**Background**

Builders of small assembly cells pick up round parts such as bushes, pins and caps, from outside or by a bore, and set them down on centre. They need a three-jaw pneumatic gripper, light enough for a small robot's wrist, that takes their own fingers.

**Goals**

- Move each jaw about 4 mm, all three together, in about 25 ms.
- At 6 bar, gripping 12 mm above the body: 120 N closing and 140 N opening, all jaws together.
- Hold 0.6 kg by friction (coefficient 0.1, safety factor 2).
- Repeat the centre within 0.02 mm.
- Weigh at most 200 g. Stay within 50 mm diameter with the jaws open, and 70 mm height, without fingers.

**Constraints**

- Dried, filtered air, 2 to 8 bar; clean, dry rooms up to 80 °C.
- Existing adapter plates, angles anticlockwise from one screw, seen from the gripper's side: three screws on a 29.2 mm circle, either M4 from below or M3 from above; 2 mm dowels at 142.5° and 322.5°, 30 mm apart; air holes 14.4 mm from the axis at 204.5° (opening) and 37.5° (closing), sealed by 3 x 1.5 mm O-rings.
- Cells without air in the plate use M5 fittings on the side.
- One M4 screw fixes each finger.
- Users fit two standard 4 mm C-slot magnetic switches, for open and closed. They also want a lengthwise place for an 8 mm sensor barrel or for leads.
- Seals must be replaceable.
- 1,500 a year, at a factory cost of at most €140.
- The maker is a mid-sized pneumatics firm with machining, sheet-metal, grinding and assembly shops. Its suppliers cover castings, forgings, plastics, rubber, sintered parts, printing, heat treatment and coatings.

# The design

**What the grip asks of the air**

The payload sets the force: 0.1 × 120 N / 2 = 6 N, or 0.61 kg. The worst load comes when an off-centre part meets one jaw alone at 8 bar, because that jaw then takes the whole drive. I size the jaws and hooks for that case.

**One piston for three jaws**

Three radial cylinders of 10 mm bore would push with 47 N each at 6 bar, but nothing would tie them together, so they wouldn't centre. Bell cranks would tie them, but add pins whose play shows at the fingers. I choose one central double-acting piston and a wedge with three slanted T-hooks. Each hook slides in a matching recess in its jaw, pushing it out as the piston rises and pulling it in as it falls.

**The wedge angle**

With friction of 0.1 and a slope of 33° to the axis, each newton on the wedge gives (cos 33° − 0.1 sin 33°) / (sin 33° + 0.1 cos 33°) = 1.25 N at the jaws. Guide friction takes 0.1 N of that. A stroke of 6.2 mm moves the jaws 6.2 × tan 33° = 4.03 mm.

At 45° the same sum gives 0.72 N per newton, too little for this bore. At 25° the stroke grows to 8.6 mm, and the piston would need 345 mm/s to finish in 25 ms, against 250 mm/s at 33°.

**Bore against groove**

A 19 mm bore with a 7 mm rod has 245 mm² on the closing side, so it pulls with 147 N at 6 bar. Less about 12 N of seal drag, that gives 135 × 1.15 = 155 N at the jaws before they tip in their guides. I estimate 128 N at worst after tipping.

A 16 mm bore gives only 98 N by the same sum. Two such pistons in tandem would do, but a second piston and its stroke add at least 15.6 mm, which makes 76 mm against the limit of 70.

A larger bore meets the sensor groove. Its 8.1 mm channel comes within 11.15 mm of the axis, leaving 1.65 mm beside a 19 mm bore and 0.15 mm beside a 22 mm one.

**A body of 38 mm**

The M3 screw heads need 6.6 mm counterbores on the 29.2 mm circle. These reach 17.9 mm from the axis, so a 38 mm body leaves 1.1 mm outside them. A 50 mm body would add about 42 cm³, or 119 g of aluminium, and break the mass limit. The jaws may run slightly past the body instead.

The screws sit 47.5° past each jaw. Midway, at 60°, one M4 thread would break into the sensor groove.

The body holds 33 to 34 cm³ of metal, which would be over 250 g in steel, so it is aluminium 7075-T6. The bore is cut straight into it, without a liner. A die casting would still need its bore, slots and ports machined, so at 1,500 a year and this cost aim the body is turned from bar and milled. A 25 µm hard coat protects the slots and bore, and the bore is then polished.

**Jaws that fit their own slots**

Repeatability depends on guide play. Milling and coating scatter too much to hold 0.02 to 0.04 mm, and grinding inside three T-slots would be dear. Each coated slot is therefore gauged and its jaw ground to suit. The price is that jaws can't be swapped.

The jaws are 16MnCr5, milled, case-hardened below the finger thread and ground. Without friction, one jaw could see 227 N / tan 33° = 350 N. At the M4 hole, 7.6 mm below the grip, the remaining section is 3.6 mm wide and 5.6 mm thick, and bends at about 140 MPa. The core carries that easily.

**Hooks, rod and bearings**

The wedge head and rod are one piece of 16MnCr5, turned, milled, hardened and ground. At the ends of travel, hook and lips overlap by only about 3 mm of height. Pulling one jaw alone at 8 bar puts 196 / sin 33° = 360 N on about 9 mm², or 40 MPa, so both faces are hard. Play of 0.04 mm costs 0.05 mm of jaw motion on reversal.

The rod runs in an oil-filled bronze bush, 7 x 11 x 5, and the piston on a PTFE band. If one jaw alone takes the whole drive while opening at 8 bar, its hook is pushed inward with 227 × 1.25 = 284 N and down with 227 N. At the open stop, with contact at the middle of the hook's back, the line of this force crosses the axis about 19 mm above the band, and the bush sits 12.7 mm above it. The bush then bears 284 × 19 / 12.7 = 425 N, or 12 MPa.

**Air without cut seals**

Air at the lower M5 port opens the jaws; the upper port closes them. The lower 1.5 mm passage enters a 20 mm undercut with 30° ramps. The upper one turns down through the chamber roof. Neither sliding seal crosses a hole's edge. At 250 mm/s the passage carries 283 × 250 / 1.77 = 40 m/s, which I accept.

The adapter's air holes meet two base drillings. M3 plugs close these as delivered; a user who feeds from below removes them and plugs the side ports.

The piston and rod O-rings are squeezed about 12% to keep drag low at 2 bar, the static cover ring about 18%.

**Sensing and leads**

A ring magnet round the piston's boss works at any angle, so the piston needs no clocking. Its grade stands 120 °C. Two C-slots, 33 mm deep from the base, cover its travel from 20 to 26 mm. The gripper itself has no wiring; switch leads can lie in the wide groove, and hoses leave from the M5 fittings.

**Covers and turned parts**

The piston and bottom cover are turned from aluminium and anodised. A standard 20 x 1 retaining ring holds the cover. The top cover is moulded in PA6, because its three spring legs then come with the piece and no screws are needed. The label is die-cut PET film.

**Building it and opening it again**

1. Lay in the rod seal and press the bush over it.
2. Slide the jaws in from outside, stopping 8 mm short.
3. Drop the wedge in from above, bring the jaws up to its hooks, and push it home. It draws them in.
4. Fit seal, band and magnet to the piston, push it onto the rod from below, and fix it with a sealing washer and M4 screw.
5. Fit the bottom cover with its seal, the retaining ring, plugs, top cover and label.

For service, an M3 thread in the bottom cover takes a puller. The top cover lifts off at a flat with the jaws open.

**Check against the brief**

- Jaw travel: met as "about 4 mm"; 4.03 mm, or 3.98 mm after backlash.
- Stroke time: 25 ms at 250 mm/s; to be tested with the double check valve in the lines.
- Force: estimated at least 128 N closing and 141 N opening. Opening has almost no margin, closing under a tenth; to be tested. If either falls short, the wedge needs a smaller angle and the piston a longer stroke.
- Payload: 0.61 kg if the 120 N is confirmed.
- Repeatability: 0.02 mm isn't shown. Guide play of up to 0.04 mm is larger, so the jaws must settle the same way at each stroke; to be tested. If they don't, they must be ground closer.
- Mass: about 160 g by estimate; to be weighed.
- Size: met; 41.2 mm across the open jaws' corners against 50 mm, 60.4 mm high against 70 mm.
- Supply from 2 bar: 49 N of pull against an estimated 35 N of breakaway; to be tested through the same valve, which takes some of the pressure. At 8 bar, the hoop stress in the 1.15 mm wall beside the 20 mm seat is about 7 MPa.
- 80 °C: the magnet is rated above it; hot running to be tested.
- Adapter, M5 fittings, finger screws, switch slots and sensor groove: met for fit. Screws, dowels and air holes lie at the brief's radii and angles; the side ports are M5, each jaw has an M4 thread, the slots are 4.2 mm wide and the groove 8.1 mm. The switching points are to be tested. The groove holds a barrel loosely and clamps nothing.
- Seal replacement: met for the piston and cover seals, through the removable bottom cover. The rod seal is a workshop job, because the pressed bush above it must be drawn out and renewed. Whether the buyer counts that as replaceable is still to be asked.
- Volume: all processes suit 1,500 a year.
- Cost: not costed, so the €140 isn't shown; shop times and suppliers' prices must be added up before release. Bar stock, the bore in the body, fitted jaws and standard bought parts serve it.

One weak spot I don't accept: the wedge doesn't lock, so with plain air lines the grip is lost without air and the part can fall. The instructions therefore call for a piloted double check valve with a hand vent in the two air lines, close to the gripper. They also have the part supported and the trapped air vented before anyone works on the gripper. How long the valve holds 0.6 kg, both from outside and by a bore, before the trapped air leaks away, is still to be tested; the instructions must state that time before release.

Weak spots I accept: the slots have no wipers. Force falls with longer fingers, to an estimated 87 N closing at 40 mm. That holds only 0.44 kg, which the instructions must state. The wall between the retaining ring's groove and the sensor groove is 0.65 mm.

design.py (build123d, millimetres) builds the pieces and their assembly, and ends with product, the parts list, where each made piece names the folder of its shop programs. Its other words: bodies: what moves as one, the first standing still; joins: how the copies of a body hold; joints: a tree, each at 0 in the pose drawn; flexible: thin and springy; stops: copies that meet at the end of a range; couples: gears, screws, belts and cables; order: each copy with the way it comes from, and how far; show: about six seconds of the product at work; yearly: how many are made in a year; spec: the ratings, loads, sizes and flows of such a product; aside: pushed off its place meanwhile; drives: what moves each axis; tools: tool points with their payload.

FILE: design.py
"""Three-jaw centric pneumatic gripper, size 38: a double-acting piston drives three jaws through a wedge hook."""

from math import cos, pi, radians, sin, tan

from build123d import *


# Housing
BODY_D = 38
BODY_H = 51
JAW_ANGLES = (0, 120, 240)
LEAD_IN = 0.3
HARD_COAT = 0.025  # half of it grows out of each face, so it narrows a slot or bore by this much

# T-slots, with barrelled flanks and a relieved floor
SLOT_FLOOR = 40.4
NECK_W = 7.7
FOOT_H = 6.5
FOOT_W = 13
FOOT_EDGE_W = 12
FOOT_SLANT_H = 2
LIP_CHAMFER = 0.3  # clears the corner that the grinding wheel leaves on the jaw
RELIEF_W = 6.5
RELIEF_DEPTH = 0.4
GUIDE_PLAY = 0.03 + HARD_COAT  # each jaw is ground to suit its coated slot, where 0.02 to 0.04 is left

# Wedge pocket, with a lobe under each slot for the hook's tip
POCKET_D = 16
POCKET_FLOOR = 35.6
LOBE_R = 11.3  # centre of the lobe's round end

# Cylinder
BORE_D = 19
BORE_ROOF = 27.6
SEAT_D = 20  # the bottom cover's seat
SEAT_TOP = 7.8
RAMP_ANGLE = 30  # every step that a seal passes is a ramp; the one that ends the seat also stops the cover
UNDERCUT_W = 2  # opens the bore to the seat's size round the lower port, whose edge the piston seal never touches
MOUTH_CHAMFER = 0.4
STROKE = 6.2

# The rod runs in a sintered bronze bush ISO 2795, the piston on a PTFE guide band ISO 10766
ROD_D = 7
ROD_PLAY = 0.03
ROD_HOLE_D = 7.2
BUSH_D = 11
BUSH_L = 5
BUSH_PRESS = 0.03
BUSH_CHAMFER = 0.2
BAND_W = 2.5
BAND_T = 1.55
BAND_GAP = 1
BAND_PLAY = 0.08  # before the coats
BAND_GROOVE_W = 2.6

# Retaining ring DIN 472 20 x 1 and its groove
RING_GROOVE_D = 21
RING_GROOVE_W = 1.1
RING_Z = 1.5
RING_T = 1
RING_BACK_W = 2.3
RING_END_W = 1.4
RING_LUG_D = 4
RING_LUG_R = 8
RING_LUG_ANGLE = 27
RING_EYE_D = 2

# O-rings (bore, cord); in their coated grooves the two that slide are squeezed about 12%, the cover's 18%
PISTON_SEAL = (15.6, 1.78)
COVER_SEAL = (17, 1.8)
ROD_SEAL = (7, 1.5)
SEAL_GROOVE_W = 2.4
PISTON_GROOVE_D = 15.85
ROD_GROOVE_D = 9.65  # a step under the bush, which closes it
ROD_GROOVE_W = 2

# Mounting: M3 socket screws from above, or M4 from below; two dowels ISO 2338 2 m6
MOUNT_R = 14.6
MOUNT_ANGLE = 47.5
MOUNT_CBORE_D = 6.6
MOUNT_CBORE_DEPTH = 20
MOUNT_HOLE_D = 3.3
MOUNT_THREAD = 4
MOUNT_THREAD_DEPTH = 8
DOWEL_D = 2
DOWEL_DEPTH = 4
DOWEL_DRILL_D = 1.8
DOWEL_DRILL_DEPTH = 5
DOWEL_R = 15
DOWEL_ANGLE = 10

# Side ports for ISO 16030 M5 fittings with a sealing ring: (angle, height)
OPEN_PORT = (214, 11)
CLOSE_PORT = (258, 30)
PORTS = (OPEN_PORT, CLOSE_PORT)
SPOT_D = 12.7
SPOT_R = 17.8  # from the axis to the spot face
PORT_THREAD = 5
PORT_THREAD_DEPTH = 5
PORT_DRILL_D = 4.2
PORT_DRILL_DEPTH = 6.7
PASSAGE_D = 1.5
LINK_R = 8  # an upright drilling leads the upper passage down through the chamber's roof

# Base ports M3 for a feed without hoses, each in a recess for an O-ring 3 x 1.5; a scallop joins each to its chamber.
# They are plugged as delivered; the user who feeds through them plugs the side ports instead.
FEED_R = 14.4
FEED_D = 2.5
FEED_ANGLES = (252, 85)  # opening and closing
FEED_RECESS_D = 6
FEED_RECESS_DEPTH = 1.1
SCALLOP_R = 7.3  # from the axis to its centre
SCALLOP_D = 13
SCALLOP_W = 2
PLUG_THREAD = 3
PLUG_THREAD_DEPTH = 6.5
PLUG_L = 4
PLUG_SUNK = 1.3

# Wide groove at the front: a round channel behind a narrower mouth, with play for a sensor barrel of 8 or the user's leads
GROOVE_ANGLE = 322.5
GROOVE_R = 15.2
GROOVE_D = 8.1
GROOVE_MOUTH_W = 6.5
GROOVE_END = 34.4  # centre of the round end

# Two standard 4 mm C-slots at the back, for the open and the closed switch; each switch clamps itself under the lips by its own screw
C_SLOT_ANGLE = OPEN_PORT[0] - 90
C_SLOT_PITCH = 7
C_SLOT_R = 16  # from the axis to the plane of their centres
C_SLOT_D = 4.2
C_SLOT_L = 33
C_MOUTH_W = 3.2
C_MOUTH_FLOOR = 16.6  # from the axis
C_MOUTH_L = 31
C_MOUTH_RUNOUT_R = 10

# Base jaws; each has one M4 for its finger
JAW_L = 11.6
JAW_H = 20
JAW_CLOSED_R = 4  # from the axis to the closed jaw's inner end
NOSE_H = 9.9  # the part that runs under the top cover
TAB_T = 5.6
TAB_THREAD = 4
TAB_HOLE_Z = 15
TAB_ROOT_R = 0.5
FLANK_PLAY = 0.4  # the foot's barrelled flanks don't guide

# Wedge hook: three T-hooks, and their recesses in the jaws
WEDGE_ANGLE = 33  # to the axis
WEDGE_D = 24
WEDGE_H = 7.8
WEDGE_Z = 36.1  # underside of the head with the jaws closed
HOOK_R = 11.1  # where the hook's back meets the slot floor's level with the jaws closed
HOOK_W = 5.7
HOOK_T = 2.6
WEB_W = 2.8
HOOK_GROOVE_W = 2.6  # groove and recess have room for a grinding wheel
HOOK_ROOT_R = 2.1
HOOK_PLAY = 0.04  # between ground faces; a tipping jaw bears in its slot before it can pinch the hook
HOOK_LEAD_ANGLE = 30
HOOK_TAPER_R = 10.8  # from here the tip narrows, to find the recess
HOOK_NOTCH_R = 10.2  # the outer flank of a notch under the tip draws the jaw's lips in
HOOK_NOTCH_DEPTH = 0.75
RECESS_W = 6
RECESS_NECK_W = 3.2
LIP_T = 2.3
LIP_NOTCH_Z = 5.9  # a notch across the jaw's end chamfers the tips of its lips
LIP_NOTCH_DEPTH = 0.5
ROD_LEAD_IN = 0.4
ROD_LEAD_IN_L = 0.8
ROD_RELIEF_D = 6.7  # run-out for the grinding wheel
ROD_RELIEF_W = 1
ROD_THREAD = 4
ROD_THREAD_DEPTH = 7
ROD_DRILL_D = 3.3
ROD_DRILL_DEPTH = 9.5

# Piston
PISTON_PLAY = 0.4  # only its guide band touches the bore
PISTON_H = 7.5
PISTON_BOSS_H = 1.9
PISTON_SEAL_Z = 5.5
PISTON_BAND_Z = 2.2
ROD_SEAT_DEPTH = 2.5
SCREW_L = 8
SCREW_HEAD_D = 7
SCREW_HEAD_H = 4
SCREW_KEY = 3
SCREW_HOLE_D = 4.3
SCREW_CBORE_D = 7.5
SCREW_CBORE_DEPTH = 5.2
WASHER_BORE = 4.1
WASHER_D = 7.2
WASHER_T = 1
MAGNET_D = 18  # a ring round the piston's boss, which the switches read at any angle
MAGNET_BORE = 12
MAGNET_H = 1.5
MAGNET_PLAY = 0.15

# Bottom cover
COVER_PLAY = 0.12  # before the coats
COVER_END_PLAY = 0.2  # to its cone, so that the retaining ring always goes in
COVER_H = 5.8
COVER_BOSS_D = 12
COVER_SEAL_Z = 3
PULLER_THREAD = 3  # for drawing the cover out in service
PULLER_THREAD_DEPTH = 4.5
PULLER_DRILL_D = 2.5
PULLER_DRILL_DEPTH = 6.5

# Top cover: three legs key it in notches of the wedge pocket, and snap into a groove there
LID_D = 20.6
LID_T = 0.6
LID_FLAT = 9.5
LID_DRAFT = 1
NOTCH_ANGLE = 60  # midway between two jaws
NOTCH_R = 6.7  # from the axis to its centre
NOTCH_D = 6
NOTCH_DEPTH = 7.2
CATCH_D = 20.6
CATCH_DEPTH = 5.4  # from the top to the edge that the barbs catch
LEG_L = 6.9
LEG_W = 2.4
LEG_T = 1.1
LEG_PLAY = 0.05
LEG_DRAFT = 0.5
LEG_ROOT_R = 0.4
BARB = 0.4
BARB_BACK = 30  # degrees from square: it holds well, yet the cover can be lifted off
BARB_LAND = 0.2

# Label
LABEL_ANGLE = 356
LABEL_Z = 20.8
LABEL_L = 32.5
LABEL_W = 10
LABEL_T = 0.3

LIFT = 0.8

# Sizes that follow
RATIO = tan(radians(WEDGE_ANGLE))  # jaw travel to piston travel
JAW_R = JAW_CLOSED_R + LIFT * RATIO
RAMP_H = (SEAT_D - BORE_D) / 2 / tan(radians(RAMP_ANGLE))
RING_RAMP_H = (RING_GROOVE_D - SEAT_D) / 2 / tan(radians(RAMP_ANGLE))
UNDERCUT_Z = OPEN_PORT[1] - UNDERCUT_W / 2
BUSH_Z = POCKET_FLOOR - BUSH_L
ROD_GROOVE_Z = BUSH_Z - ROD_GROOVE_W
ROD_SEAL_Z = BUSH_Z - ROD_GROOVE_W / 2
LINK_TOP = CLOSE_PORT[1] + PASSAGE_D / 2
FEEDS = tuple(zip(FEED_ANGLES, (OPEN_PORT[1] + SCALLOP_W / 2, BORE_ROOF)))  # angle, and the top of drilling and scallop
BAND_GROOVE_D = BORE_D - BAND_PLAY - 2 * BAND_T
PISTON_BOSS_D = MAGNET_BORE - MAGNET_PLAY
PISTON_L = PISTON_H + PISTON_BOSS_H
PISTON_Z = BORE_ROOF - STROKE - PISTON_L  # with the jaws closed
ROD_L = WEDGE_Z - (PISTON_Z + PISTON_L - ROD_SEAT_DEPTH)
COVER_Z = RING_Z + RING_T
COVER_L = PISTON_Z - COVER_Z
COVER_CONE_Z = SEAT_TOP - COVER_END_PLAY - COVER_Z + COVER_PLAY / 2 / tan(radians(RAMP_ANGLE))
COVER_TOP_D = SEAT_D - COVER_PLAY - 2 * (COVER_H - COVER_CONE_Z) * tan(radians(RAMP_ANGLE))
JAW_HOOK = (HOOK_R - JAW_CLOSED_R, 0)  # a point (x, z) of the hook's back in the jaw
WEDGE_HOOK = (HOOK_R, SLOT_FLOOR - WEDGE_Z)  # the same point in the wedge
ON_FLOOR = (Align.CENTER, Align.CENTER, Align.MIN)
HANGING = (Align.CENTER, Align.CENTER, Align.MAX)
THROUGH = 30


def polar(r, angle, z=0):
    return (r * cos(radians(angle)), r * sin(radians(angle)), z)


def radial(angle, r, z):
    """An upright plane at radius r that faces outward; its y points up."""
    return Plane(polar(r, angle, z), x_dir=polar(1, angle + 90), z_dir=polar(1, angle))


def hook_section(hook, angle=0):
    """A plane square to a hook's slope: x runs across the hook, y out of its back, z down the slope."""
    down = polar(sin(radians(WEDGE_ANGLE)), angle, -cos(radians(WEDGE_ANGLE)))
    return Plane(polar(hook[0], angle, hook[1]), x_dir=polar(1, angle + 90), z_dir=down)


def tee_outline(neck_w, edge_w, foot_w, foot_h, top, root=0):
    """The corners of a T with barrelled flanks that stands on y = 0; root is a chamfer at the neck's foot."""
    corner = [(neck_w / 2 + root, foot_h), (neck_w / 2, foot_h + root)] if root else [(neck_w / 2, foot_h)]
    half = [(edge_w / 2, 0), (foot_w / 2, FOOT_SLANT_H), (foot_w / 2, foot_h - FOOT_SLANT_H),
            (edge_w / 2, foot_h), *corner, (neck_w / 2, top)]
    return half + [(-x, y) for x, y in reversed(half)]


def drill_point(d, angle=118):
    return d / 2 / tan(radians(angle / 2))


def drilled(d, depth, angle=118):
    """Cuts a blind hole with the drill's point at each current location."""
    Cylinder(d / 2, depth, align=HANGING, mode=Mode.SUBTRACT)
    with Locations((0, 0, -depth)):
        Cone(0, d / 2, drill_point(d, angle), align=HANGING, mode=Mode.SUBTRACT)


def rim(part, d, z):
    """The circular edges of diameter d at height z."""
    return [e for e in part.edges().filter_by(GeomType.CIRCLE)
            if abs(e.radius - d / 2) < 1e-4 and (e.arc_center - Vector(0, 0, z)).length < 1e-4]


def make_housing():
    with BuildPart() as housing:
        Cylinder(BODY_D / 2, BODY_H, align=ON_FLOOR)

        # Cover seat, cylinder bore, rod hole, rod seal's groove, bush seat and wedge pocket
        with BuildSketch(Plane.XZ):
            Polygon((0, 0), (SEAT_D / 2, 0), (SEAT_D / 2, SEAT_TOP), (BORE_D / 2, SEAT_TOP + RAMP_H),
                    (BORE_D / 2, BORE_ROOF), (ROD_HOLE_D / 2, BORE_ROOF), (ROD_HOLE_D / 2, ROD_GROOVE_Z),
                    (ROD_GROOVE_D / 2, ROD_GROOVE_Z), (ROD_GROOVE_D / 2, BUSH_Z), (BUSH_D / 2, BUSH_Z), (BUSH_D / 2, POCKET_FLOOR),
                    (POCKET_D / 2, POCKET_FLOOR), (POCKET_D / 2, BODY_H), (0, BODY_H), align=None)
        revolve(axis=Axis.Z, mode=Mode.SUBTRACT)
        chamfer(rim(housing, SEAT_D, 0), MOUTH_CHAMFER)
        chamfer(rim(housing, POCKET_D, BODY_H) + rim(housing, BUSH_D, POCKET_FLOOR), LEAD_IN)
        chamfer(rim(housing, ROD_GROOVE_D, BUSH_Z), BUSH_CHAMFER)

        # Groove for the retaining ring, ramped on its unloaded side, and the undercut at the lower port
        with BuildSketch(Plane.XZ):
            with Locations((0, RING_Z)):
                Polygon((0, 0), (RING_GROOVE_D / 2, 0), (RING_GROOVE_D / 2, RING_GROOVE_W),
                        (SEAT_D / 2, RING_GROOVE_W + RING_RAMP_H), (0, RING_GROOVE_W + RING_RAMP_H), align=None)
            with Locations((0, UNDERCUT_Z)):
                Polygon((BORE_D / 2, -RAMP_H), (SEAT_D / 2, 0), (SEAT_D / 2, UNDERCUT_W), (BORE_D / 2, UNDERCUT_W + RAMP_H), align=None)
        revolve(axis=Axis.Z, mode=Mode.SUBTRACT)

        # Notches and catch groove for the top cover's legs
        with Locations((0, 0, BODY_H - NOTCH_DEPTH)):
            Cylinder(CATCH_D / 2, NOTCH_DEPTH - CATCH_DEPTH, align=ON_FLOOR, mode=Mode.SUBTRACT)
            with PolarLocations(NOTCH_R, len(JAW_ANGLES), NOTCH_ANGLE):
                Cylinder(NOTCH_D / 2, NOTCH_DEPTH, align=ON_FLOOR, mode=Mode.SUBTRACT)

        # T-slots and the lobes under them
        for angle in JAW_ANGLES:
            with BuildSketch(radial(angle, 0, SLOT_FLOOR)):
                Polygon(*tee_outline(NECK_W, FOOT_EDGE_W, FOOT_W, FOOT_H, BODY_H - SLOT_FLOOR, LIP_CHAMFER), align=None)
                Rectangle(RELIEF_W, 2 * RELIEF_DEPTH)
            extrude(amount=BODY_D / 2, mode=Mode.SUBTRACT)
        with BuildSketch(Plane.XY.offset(POCKET_FLOOR)):
            with PolarLocations(LOBE_R / 2, len(JAW_ANGLES)):
                SlotCenterToCenter(LOBE_R, RELIEF_W)
        extrude(amount=SLOT_FLOOR - POCKET_FLOOR, mode=Mode.SUBTRACT)

        # Mounting holes
        with Locations((0, 0, BODY_H)), PolarLocations(MOUNT_R, len(JAW_ANGLES), MOUNT_ANGLE):
            CounterBoreHole(MOUNT_HOLE_D / 2, MOUNT_CBORE_D / 2, MOUNT_CBORE_DEPTH)
        with PolarLocations(MOUNT_R, len(JAW_ANGLES), MOUNT_ANGLE):
            Cylinder(MOUNT_THREAD / 2, MOUNT_THREAD_DEPTH, align=ON_FLOOR, mode=Mode.SUBTRACT)

        # Dowel holes
        with PolarLocations(DOWEL_R, 2, DOWEL_ANGLE), Locations(Rot(180, 0, 0)):
            drilled(DOWEL_DRILL_D, DOWEL_DRILL_DEPTH)
            CounterSinkHole(DOWEL_D / 2, DOWEL_D / 2 + LEAD_IN, DOWEL_DEPTH, 90)

        # Side ports with their passages
        for angle, z in PORTS:
            with Locations(radial(angle, SPOT_R, z)):
                Cylinder(SPOT_D / 2, BODY_D / 2 - SPOT_R, align=ON_FLOOR, mode=Mode.SUBTRACT)
                Cylinder(PORT_THREAD / 2, PORT_THREAD_DEPTH, align=HANGING, mode=Mode.SUBTRACT)
                drilled(PORT_DRILL_D, PORT_DRILL_DEPTH, 140)
                Cylinder(PASSAGE_D / 2, SPOT_R - LINK_R, align=HANGING, mode=Mode.SUBTRACT)
        with Locations(Location(polar(LINK_R, CLOSE_PORT[0], BORE_ROOF), (180, 0, 0))):
            drilled(FEED_D, LINK_TOP - BORE_ROOF)

        # Base ports
        for angle, top in FEEDS:
            with Locations(Location(polar(FEED_R, angle), (180, 0, 0))):
                drilled(FEED_D, top)
                CounterBoreHole(PLUG_THREAD / 2, FEED_RECESS_D / 2, FEED_RECESS_DEPTH, PLUG_THREAD_DEPTH)
            with Locations(polar(SCALLOP_R, angle, top)):
                Cylinder(SCALLOP_D / 2, SCALLOP_W, align=HANGING, mode=Mode.SUBTRACT)

        # Wide groove: a round channel with a ball end, behind a narrower mouth
        with BuildSketch(Plane(polar(GROOVE_R, GROOVE_ANGLE), x_dir=polar(1, GROOVE_ANGLE), z_dir=polar(1, GROOVE_ANGLE - 90))):
            SlotCenterToCenter(2 * GROOVE_END, GROOVE_D, rotation=90)
            split(bisect_by=Plane.YZ)
        revolve(axis=Axis(polar(GROOVE_R, GROOVE_ANGLE), (0, 0, 1)), mode=Mode.SUBTRACT)
        with BuildSketch(radial(GROOVE_ANGLE, GROOVE_R, 0)):
            SlotCenterToCenter(2 * GROOVE_END, GROOVE_MOUTH_W, rotation=90)
        extrude(amount=GROOVE_D, mode=Mode.SUBTRACT)

        # C-slots
        for side in (1, -1):
            middle = Plane.XZ.rotated((0, 0, C_SLOT_ANGLE)).offset(side * C_SLOT_PITCH / 2)
            with Locations(Location(middle.from_local_coords((C_SLOT_R, 0)), (180, 0, 0))):
                drilled(C_SLOT_D, C_SLOT_L, 140)
            with BuildSketch(middle):
                with Locations((C_MOUTH_FLOOR + C_MOUTH_RUNOUT_R, 0)):
                    SlotCenterToCenter(2 * C_MOUTH_L, 2 * C_MOUTH_RUNOUT_R, rotation=90)
            extrude(amount=C_MOUTH_W / 2, both=True, mode=Mode.SUBTRACT)
    return housing.part


def make_jaw():
    """x runs outward from the inner end; z = 0 is the sole."""
    neck_w, foot_w, foot_h = NECK_W - GUIDE_PLAY, FOOT_W - FLANK_PLAY, FOOT_H - GUIDE_PLAY
    with BuildPart() as jaw:
        with BuildSketch(Plane.YZ):
            Polygon(*tee_outline(neck_w, FOOT_EDGE_W - FLANK_PLAY, foot_w, foot_h, JAW_H), align=None)
        extrude(amount=JAW_L)

        # The nose steps down to pass under the top cover; its end has a lead-in all round
        with BuildSketch(Plane.XZ) as step:
            with Locations((JAW_L - TAB_T, NOSE_H)):
                Rectangle(JAW_L, JAW_H, align=(Align.MAX, Align.MIN))
            fillet(step.vertices().group_by(Axis.X)[-1].sort_by(Axis.Y)[0], TAB_ROOT_R)
        extrude(amount=NECK_W, both=True, mode=Mode.SUBTRACT)
        chamfer(jaw.faces().sort_by(Axis.X)[0].edges(), LEAD_IN)

        # Slanted T-recess for the hook
        with BuildSketch(hook_section(JAW_HOOK)):
            with Locations((0, HOOK_PLAY / 2)):
                Rectangle(RECESS_W, HOOK_T + HOOK_PLAY, align=(Align.CENTER, Align.MAX))
                Rectangle(RECESS_NECK_W, JAW_L, align=(Align.CENTER, Align.MAX))
            with Locations((0, -HOOK_T - HOOK_PLAY / 2 - LIP_T)):
                Rectangle(RECESS_W, JAW_L, align=(Align.CENTER, Align.MAX))
        extrude(amount=THROUGH, both=True, mode=Mode.SUBTRACT)

        # Notch that chamfers the tips of the lips
        with BuildSketch(Plane.YZ):
            with Locations((0, LIP_NOTCH_Z)):
                SlotCenterToCenter(RECESS_W, 2 * LIP_NOTCH_DEPTH)
        extrude(amount=0.9 * LIP_NOTCH_DEPTH, taper=45, mode=Mode.SUBTRACT)

        # Finger thread
        with Locations(radial(0, JAW_L, TAB_HOLE_Z)):
            Hole(TAB_THREAD / 2)
    return jaw.part


def make_wedge():
    """z = 0 is the underside of the head; the rod hangs from it."""
    with BuildPart() as wedge:
        # Three arms with tapered tips
        tip_w = HOOK_W - 2 * (WEDGE_D / 2 - HOOK_TAPER_R) * tan(radians(HOOK_LEAD_ANGLE))
        with BuildSketch() as arms:
            with PolarLocations(0, len(JAW_ANGLES)):
                Polygon((0, -HOOK_W / 2), (HOOK_TAPER_R, -HOOK_W / 2), (WEDGE_D / 2, -tip_w / 2),
                        (WEDGE_D / 2, tip_w / 2), (HOOK_TAPER_R, HOOK_W / 2), (0, HOOK_W / 2), align=None)
            fillet([v for v in arms.vertices() if Vector(v).length < HOOK_W], HOOK_ROOT_R)
            Circle(WEDGE_D / 2, mode=Mode.INTERSECT)
        extrude(amount=WEDGE_H)

        # The slanted back of each hook, and a groove on either side of its web
        for angle in JAW_ANGLES:
            with BuildSketch(hook_section(WEDGE_HOOK, angle)):
                Rectangle(2 * HOOK_W, WEDGE_H, align=(Align.CENTER, Align.MIN))
                with Locations(*[(side * (WEB_W + HOOK_W) / 2, -HOOK_T) for side in (1, -1)]):
                    Rectangle(HOOK_W, HOOK_GROOVE_W, align=(Align.CENTER, Align.MAX))
            extrude(amount=THROUGH, both=True, mode=Mode.SUBTRACT)

        # Lead-in notch under each tip
        flank = HOOK_NOTCH_DEPTH / tan(radians(HOOK_LEAD_ANGLE))
        for angle in JAW_ANGLES:
            with BuildSketch(Plane.XZ.rotated((0, 0, angle))):
                Polygon((HOOK_NOTCH_R - flank, 0), (HOOK_NOTCH_R + flank, 0), (HOOK_NOTCH_R, HOOK_NOTCH_DEPTH), align=None)
            extrude(amount=HOOK_W, both=True, mode=Mode.SUBTRACT)

        # Rod, with its relief, lead-in and thread
        rod_r = (ROD_D - ROD_PLAY) / 2
        with BuildSketch(Plane.XZ):
            Polygon((0, 0), (0, -ROD_L), (rod_r - ROD_LEAD_IN, -ROD_L), (rod_r, ROD_LEAD_IN_L - ROD_L), (rod_r, -ROD_RELIEF_W),
                    (ROD_RELIEF_D / 2, -ROD_RELIEF_W), (ROD_RELIEF_D / 2, 0), align=None)
        revolve(axis=Axis.Z)
        with Locations(Location((0, 0, -ROD_L), (180, 0, 0))):
            drilled(ROD_DRILL_D, ROD_DRILL_DEPTH)
            Cylinder(ROD_THREAD / 2, ROD_THREAD_DEPTH, align=HANGING, mode=Mode.SUBTRACT)
    return wedge.part


def make_piston():
    piston_d = BORE_D - PISTON_PLAY
    with BuildPart() as piston:
        Cylinder(piston_d / 2, PISTON_H, align=ON_FLOOR)
        Cylinder(PISTON_BOSS_D / 2, PISTON_L, align=ON_FLOOR)
        chamfer(rim(piston, piston_d, 0) + rim(piston, piston_d, PISTON_H) + rim(piston, PISTON_BOSS_D, PISTON_L), LEAD_IN)

        # Grooves for the seal and the guide band
        with BuildSketch(Plane.XZ):
            with Locations((PISTON_GROOVE_D / 2, PISTON_SEAL_Z)):
                Rectangle(PISTON_SEAL[1], SEAL_GROOVE_W, align=(Align.MIN, Align.CENTER))
            with Locations((BAND_GROOVE_D / 2, PISTON_BAND_Z)):
                Rectangle(BAND_T, BAND_GROOVE_W, align=(Align.MIN, Align.CENTER))
        revolve(axis=Axis.Z, mode=Mode.SUBTRACT)

        # Seat for the rod's end
        with Locations((0, 0, PISTON_L)):
            CounterSinkHole(ROD_D / 2, ROD_D / 2 + LEAD_IN, ROD_SEAT_DEPTH, 90)

        # Screw hole, from below
        with Locations(Rot(180, 0, 0)):
            CounterBoreHole(SCREW_HOLE_D / 2, SCREW_CBORE_D / 2, SCREW_CBORE_DEPTH)
        chamfer(rim(piston, SCREW_CBORE_D, 0), LEAD_IN)
    return piston.part


def make_bottom_cover():
    cover_d = SEAT_D - COVER_PLAY
    with BuildPart() as cover:
        with BuildSketch(Plane.XZ):
            Polygon((0, 0), (cover_d / 2, 0), (cover_d / 2, COVER_CONE_Z), (COVER_TOP_D / 2, COVER_H),
                    (COVER_BOSS_D / 2, COVER_H), (COVER_BOSS_D / 2, COVER_L), (0, COVER_L), align=None)
            with Locations((COVER_SEAL[0] / 2, COVER_SEAL_Z)):
                Rectangle(COVER_SEAL[1], SEAL_GROOVE_W, align=(Align.MIN, Align.CENTER), mode=Mode.SUBTRACT)
        revolve(axis=Axis.Z)
        chamfer(rim(cover, COVER_BOSS_D, COVER_L), LEAD_IN)

        # Puller thread
        with Locations(Rot(180, 0, 0)):
            drilled(PULLER_DRILL_D, PULLER_DRILL_DEPTH)
            Cylinder(PULLER_THREAD / 2, PULLER_THREAD_DEPTH, align=HANGING, mode=Mode.SUBTRACT)
    return cover.part


def make_top_cover():
    """z = 0 is the face that lies on the housing."""
    # One leg, about the centre of its notch
    wall, crest, root = NOTCH_D / 2, NOTCH_D / 2 + BARB, NOTCH_D / 2 - LEG_PLAY - LEG_T
    neck = wall - LEG_PLAY - CATCH_DEPTH * tan(radians(LEG_DRAFT))
    back = tan(radians(BARB_BACK))
    land_end = CATCH_DEPTH + BARB * back + BARB_LAND
    with BuildPart() as leg:
        with BuildSketch(Plane.XZ):
            Polygon((0, 0), (0, -LEG_L), (crest - (LEG_L - land_end) * tan(radians(RAMP_ANGLE)), -LEG_L), (crest, -land_end),
                    (crest, BARB_LAND - land_end), (neck, (wall - neck) * back - CATCH_DEPTH), (wall - LEG_PLAY, 0), align=None)
        revolve(axis=Axis.Z)
        with BuildSketch():
            Rectangle(2 * NOTCH_D, LEG_W)
        extrude(amount=-LEG_L, taper=LEG_DRAFT, mode=Mode.INTERSECT)
        with BuildSketch(Plane.XZ) as inside:
            Polygon((-NOTCH_D, 0), (-NOTCH_D, -LEG_L), (root + LEG_L * tan(radians(LEG_DRAFT)), -LEG_L), (root, 0), align=None)
            fillet(inside.vertices().group_by(Axis.Y)[-1].sort_by(Axis.X)[-1], LEG_ROOT_R)
        extrude(amount=LEG_W, both=True, mode=Mode.SUBTRACT)

    with BuildPart() as cover:
        with BuildSketch():
            Circle(LID_D / 2)
            with PolarLocations(LID_FLAT, len(JAW_ANGLES)):
                Rectangle(LID_D, LID_D, align=(Align.MIN, Align.CENTER), mode=Mode.SUBTRACT)
        extrude(amount=LID_T, taper=LID_DRAFT)
        with PolarLocations(NOTCH_R, len(JAW_ANGLES), NOTCH_ANGLE):
            add(leg.part)
    return cover.part


def make_label():
    """A film that lies on the housing's side; z is the housing's axis."""
    with BuildPart() as label:
        Cylinder(BODY_D / 2 + LABEL_T, 2 * LABEL_L, rotation=(0, 0, 180))
        Cylinder(BODY_D / 2, 2 * LABEL_L, rotation=(0, 0, 180), mode=Mode.SUBTRACT)
        with BuildSketch(Plane.YZ):
            SlotOverall(LABEL_L, LABEL_W, rotation=90)
        extrude(amount=BODY_D, mode=Mode.INTERSECT)
    return label.part


def make_o_ring(bore, cord):
    with BuildPart() as ring:
        Torus((bore + cord) / 2, cord / 2)
    return ring.part


def make_retaining_ring():
    """DIN 472, as it sits in its groove."""
    with BuildPart() as ring:
        with BuildSketch():
            Circle(RING_GROOVE_D / 2)
            with Locations(((RING_BACK_W - RING_END_W) / 2, 0)):
                Circle((RING_GROOVE_D - RING_BACK_W - RING_END_W) / 2, mode=Mode.SUBTRACT)
            Polygon((0, 0), polar(SEAT_D, -RING_LUG_ANGLE)[:2], polar(SEAT_D, RING_LUG_ANGLE)[:2], align=None, mode=Mode.SUBTRACT)
            with Locations(polar(RING_LUG_R, RING_LUG_ANGLE), polar(RING_LUG_R, -RING_LUG_ANGLE)):
                Circle(RING_LUG_D / 2)
                Circle(RING_EYE_D / 2, mode=Mode.SUBTRACT)
        extrude(amount=RING_T)
    return ring.part


def make_piston_screw():
    with BuildPart() as screw:
        Cylinder(SCREW_HEAD_D / 2, SCREW_HEAD_H, align=ON_FLOOR)
        Cylinder(ROD_THREAD / 2, SCREW_L, align=HANGING)
        chamfer(rim(screw, SCREW_HEAD_D, SCREW_HEAD_H) + rim(screw, ROD_THREAD, -SCREW_L), MOUTH_CHAMFER)
        with BuildSketch(Plane.XY.offset(SCREW_HEAD_H)):
            RegularPolygon(SCREW_KEY / 2, 6, major_radius=False)
        extrude(amount=-SCREW_HEAD_H / 2, mode=Mode.SUBTRACT)
    return screw.part


def make_sealing_washer():
    with BuildPart() as washer:
        Cylinder(WASHER_D / 2, WASHER_T, align=ON_FLOOR)
        Hole(WASHER_BORE / 2)
    return washer.part


def make_magnet():
    with BuildPart() as magnet:
        Cylinder(MAGNET_D / 2, MAGNET_H, align=ON_FLOOR)
        Hole(MAGNET_BORE / 2)
    return magnet.part


def make_rod_bush():
    with BuildPart() as bush:
        Cylinder((BUSH_D + BUSH_PRESS) / 2, BUSH_L, align=ON_FLOOR)
        Hole(ROD_D / 2)
        chamfer(bush.edges().filter_by(GeomType.CIRCLE), BUSH_CHAMFER)
    return bush.part


def make_guide_band():
    """A split ring, as it lies in its groove."""
    with BuildPart() as band:
        with BuildSketch():
            Circle(BAND_GROOVE_D / 2 + BAND_T)
            Circle(BAND_GROOVE_D / 2, mode=Mode.SUBTRACT)
            Rectangle(BORE_D, BAND_GAP, align=(Align.MIN, Align.CENTER), mode=Mode.SUBTRACT)
        extrude(amount=BAND_W / 2, both=True)
    return band.part


def make_plug():
    with BuildPart() as plug:
        Cylinder(PLUG_THREAD / 2, PLUG_L, align=HANGING)
        chamfer(rim(plug, PLUG_THREAD, -PLUG_L), LEAD_IN)
        with BuildSketch():
            RegularPolygon(PLUG_THREAD / 4, 6, major_radius=False)
        extrude(amount=-PLUG_L / 2, mode=Mode.SUBTRACT)
    return plug.part


PISTON_AT = PISTON_Z + LIFT
SCREW_AT = PISTON_AT + SCREW_CBORE_DEPTH - WASHER_T

if __name__ == "__main__":
    jaw, plug = make_jaw(), make_plug()
    assembly = Compound(children=[
        Location((0, 0, 0)) * make_housing(),  # Housing-1
        *[Location(polar(JAW_R, angle, SLOT_FLOOR), (0, 0, angle)) * jaw for angle in JAW_ANGLES],  # Jaw
        Location((0, 0, WEDGE_Z + LIFT)) * make_wedge(),  # Wedge hook-1
        Location((0, 0, PISTON_AT)) * make_piston(),  # Piston-1
        Location((0, 0, PISTON_AT + PISTON_SEAL_Z)) * make_o_ring(*PISTON_SEAL),  # Piston seal-1
        Location((0, 0, PISTON_AT + PISTON_BAND_Z)) * make_guide_band(),  # Guide band-1
        Location((0, 0, PISTON_AT + PISTON_H)) * make_magnet(),  # Magnet-1
        Location((0, 0, SCREW_AT)) * make_sealing_washer(),  # Sealing washer-1
        Location((0, 0, SCREW_AT), (180, 0, 0)) * make_piston_screw(),  # Piston screw-1
        Location((0, 0, ROD_SEAL_Z)) * make_o_ring(*ROD_SEAL),  # Rod seal-1
        Location((0, 0, BUSH_Z)) * make_rod_bush(),  # Rod bush-1
        Location((0, 0, COVER_Z)) * make_bottom_cover(),  # Bottom cover-1
        Location((0, 0, COVER_Z + COVER_SEAL_Z)) * make_o_ring(*COVER_SEAL),  # Cover seal-1
        Location((0, 0, RING_Z)) * make_retaining_ring(),  # Retaining ring-1
        *[Location(polar(FEED_R, angle, PLUG_SUNK), (180, 0, 0)) * plug for angle, _ in FEEDS],  # Base port plug
        Location((0, 0, BODY_H)) * make_top_cover(),  # Top cover-1
        Location((0, 0, LABEL_Z), (0, 0, LABEL_ANGLE)) * make_label(),  # Label-1
    ])

# Supply: dried, filtered air to ISO 8573-1 class 7:4:4, 2 to 8 bar, from an outside 5/2 valve. The lower port opens the jaws, the upper one closes them.
# Bore, rod, seals, hooks and guides are greased on assembly, so the air needs no oil.
# The gripper has no electrics: the user's two magnetic switches are clamped in the C-slots and read the piston's magnet.
BAR, MOST_BAR = 6, 8
PULL_AREA = pi / 4 * (BORE_D ** 2 - ROD_D ** 2)  # the piston pulls with 147 N at 6 bar; its full bore pushes with 170 N
CLOSING_FORCE = 120  # N, the three jaws together at 6 bar, gripping 12 above the housing; opening, they give about 140
PISTON_SPEED = 250  # mm a second: a stroke in 25 ms
PAYLOAD_KG = 0.6  # held by friction; without air the grip is lost
CLOSED, OPEN = -LIFT, STROKE - LIFT
JAWS = list(enumerate(JAW_ANGLES, 1))
HOOK_CLEAR = 8  # jaws this far out let the hooks come down past their noses

product = {
    "name": "Three-jaw pneumatic gripper, size 38",
    "yearly": 1500,
    "pieces": {
        "Housing": {"folder": "housing", "material": "aluminium 7075-T6", "finish": "#3a3a08 anodised aluminium"},
        "Jaw": {"folder": "jaw", "material": "case-hardening steel 16MnCr5", "finish": "blackened steel"},
        "Wedge hook": {"folder": "wedge_hook", "material": "case-hardening steel 16MnCr5", "finish": "blackened steel"},
        "Piston": {"folder": "piston", "material": "aluminium 7075-T6", "finish": "anodised aluminium"},
        "Bottom cover": {"folder": "bottom_cover", "material": "aluminium 6061-T6", "finish": "anodised aluminium"},
        "Top cover": {"folder": "top_cover", "material": "PA6", "finish": "#2b2b2b plastic"},
        "Label": {"folder": "label", "material": "PET", "finish": "#06067a plastic"},
        "Piston seal": {"bought": f"ORING {PISTON_SEAL[0]}x{PISTON_SEAL[1]}", "material": "rubber NBR"},
        "Cover seal": {"bought": f"ORING {COVER_SEAL[0]}x{COVER_SEAL[1]}", "material": "rubber NBR"},
        "Rod seal": {"bought": f"ORING {ROD_SEAL[0]}x{ROD_SEAL[1]}", "material": "rubber NBR"},
        "Rod bush": {"bought": f"oil-filled plain bush ISO 2795 {ROD_D}x{BUSH_D}x{BUSH_L}", "material": "sintered bronze", "finish": "bronze", "grams": 1.9},
        "Guide band": {"bought": f"split piston guide band ISO 10766, {BAND_W} x {BAND_T} for a bore of {BORE_D}", "material": "PTFE",
                       "finish": "brown plastic", "grams": 0.5, "flexible": True},
        "Magnet": {"bought": f"neodymium ring magnet {MAGNET_D} x {MAGNET_BORE} x {MAGNET_H}, N35H for 120 C, magnetised along its axis", "material": "neodymium",
                   "finish": "chrome", "grams": 1.6},
        "Piston screw": {"bought": f"ISO4762 M{ROD_THREAD}x{SCREW_L}"},  # class 8.8, tightened to 2 N m
        "Sealing washer": {"bought": "bonded sealing washer M4, steel with NBR lip", "material": "steel", "finish": "zinc steel", "grams": 0.2},
        "Retaining ring": {"bought": "retaining ring DIN 472 20x1", "material": "spring steel", "finish": "blackened steel", "grams": 0.9, "flexible": True},
        "Base port plug": {"bought": f"ISO4026 M{PLUG_THREAD}x{PLUG_L}"},
    },
    "bodies": {
        "housing": ["Housing-1"],
        "piston": ["Piston-1", "Wedge hook-1", "Piston seal-1", "Guide band-1", "Magnet-1", "Sealing washer-1", "Piston screw-1"],
        **{f"jaw {n}": [f"Jaw-{n}"] for n, _ in JAWS},
    },
    "joins": [
        ["Top cover-1", "Housing-1", "snap"],
        ["Rod bush-1", "Housing-1", "press"],
        ["Retaining ring-1", "Housing-1", "snap"],  # closed with pliers and let go in its groove
        ["Label-1", "Housing-1", "glue"],
        ["Magnet-1", "Piston-1", "glue"],
        ["Piston screw-1", "Wedge hook-1", "glue"],  # screwed in with a threadlocker that a key can break
        *[[f"Base port plug-{n}", "Housing-1", "glue"] for n in (1, 2)],  # screwed in with thread sealant
    ],
    "joints": [
        {"name": "piston", "type": "slide", "on": "housing", "moves": "piston", "at": [0, 0, BUSH_Z + BUSH_L / 2], "axis": [0, 0, 1], "range": [CLOSED, OPEN]},
        *[{"name": f"jaw {n}", "type": "slide", "on": "housing", "moves": f"jaw {n}", "at": polar(JAW_R + JAW_L / 2, angle, SLOT_FLOOR + FOOT_H / 2),
           "axis": polar(1, angle), "range": [CLOSED * RATIO, OPEN * RATIO]} for n, angle in JAWS],
    ],
    # There are no teeth: each jaw slides on its slanted T-hook, which pushes it out and pulls it in
    "couples": [{"follows": f"jaw {n}", "drive": "piston", "ratio": RATIO, "between": [f"Jaw-{n}", "Wedge hook-1"]} for n, _ in JAWS],
    "stops": [
        {"joint": "piston", "at": CLOSED, "between": ["Piston-1", "Bottom cover-1"]},
        {"joint": "piston", "at": OPEN, "between": ["Piston-1", "Housing-1"]},
    ],
    "drives": [{"joint": "piston", "by": ["Housing-1", "Piston-1"], "rated": round(PULL_AREA * BAR / 10),
                "peak": round(PULL_AREA * MOST_BAR / 10), "speed": PISTON_SPEED, "brake": False}],
    "tools": [{"on": "Jaw-1", "at": [0, 0, SLOT_FLOOR + TAB_HOLE_Z], "payload_kg": PAYLOAD_KG}],
    "order": [
        {"put": ["Housing-1"]},
        {"put": ["Rod seal-1"], "from": [0, 0, 1], "travel": 25},
        {"put": ["Rod bush-1"], "from": [0, 0, 1], "travel": 25},  # pressed to its shoulder on a sizing mandrel
        *[{"put": [f"Jaw-{n}"], "from": polar(1, angle), "travel": 20} for n, angle in JAWS],  # each into the slot that it was ground for
        # With the jaws standing out, the wedge drops through the bush until its rod rests on the rod seal, about 10 above its closed place.
        # Each jaw is slid in until it stops on its hook's back; one push on the wedge then draws all three home
        {"put": ["Wedge hook-1"], "from": [0, 0, 1], "travel": 40, "aside": {f"Jaw-{n}": polar(HOOK_CLEAR, angle) for n, angle in JAWS}},
        {"group": "piston", "steps": [
            {"put": ["Piston-1"]},
            {"put": ["Guide band-1"], "from": [0, 0, -1], "travel": 8},
            {"put": ["Piston seal-1"], "from": [0, 0, 1], "travel": 8},
            {"put": ["Magnet-1"], "from": [0, 0, 1], "travel": 8},
        ]},
        {"put": ["@piston"], "from": [0, 0, -1], "travel": 35},  # at any angle, while the wedge is held down by its flat top
        {"put": ["Sealing washer-1"], "from": [0, 0, -1], "travel": 25},
        {"put": ["Piston screw-1"], "from": [0, 0, -1], "travel": 35},
        {"group": "bottom cover", "steps": [
            {"put": ["Bottom cover-1"]},
            {"put": ["Cover seal-1"], "from": [0, 0, 1], "travel": 12},
        ]},
        {"put": ["@bottom cover"], "from": [0, 0, -1], "travel": 20},
        {"put": ["Retaining ring-1"], "from": [0, 0, -1], "travel": 8},
        {"put": ["Base port plug-1", "Base port plug-2"], "from": [0, 0, -1], "travel": 8},
        {"put": ["Top cover-1"], "from": [0, 0, 1], "travel": 20},  # its legs enter only the notches; with the jaws open it is lifted off at a flat
        {"put": ["Label-1"], "from": polar(1, LABEL_ANGLE), "travel": 10},  # a flat self-adhesive film that is rubbed down
    ],
    "show": [
        {"move": {"piston": OPEN}, "seconds": 1.2},
        {"move": {"piston": CLOSED}, "seconds": 1.4},
        {"move": {"piston": OPEN}, "seconds": 1.2},
        {"move": {"piston": CLOSED}, "seconds": 1.2},
        {"move": {"piston": 0}, "seconds": 1},
    ],
    "spec": {
        "size": [BODY_D, BODY_D, SLOT_FLOOR + JAW_H],
        "grams": 160,
        "mates": [["Housing-1", "M5"], ["Housing-1", "M4"], ["Housing-1", f"PCD {2 * MOUNT_R}"], ["Jaw-1", "M4"]],
        "work": [{"drive": "piston", "by": "fluid", "out": "jaw 1", "travel": 4, "newtons": CLOSING_FORCE, "rated": round(PULL_AREA * BAR / 10)}],
        "loads": [
            {"in": "Housing-1", "bar": MOST_BAR},
            {"on": "Jaw-1", "newtons": round(CLOSING_FORCE / len(JAWS) * MOST_BAR / BAR), "way": [1, 0, 0], "at": [JAW_R + JAW_L - TAB_T, 0, SLOT_FLOOR + JAW_H]},
        ],
        "flows": [{"of": "air", "bar": BAR, "in": polar(SPOT_R - PORT_THREAD_DEPTH / 2, angle, z), "out": polar(LINK_R, angle, min(z, BORE_ROOF - 1)), "bore": PASSAGE_D}
                  for angle, z in PORTS],
    },
}
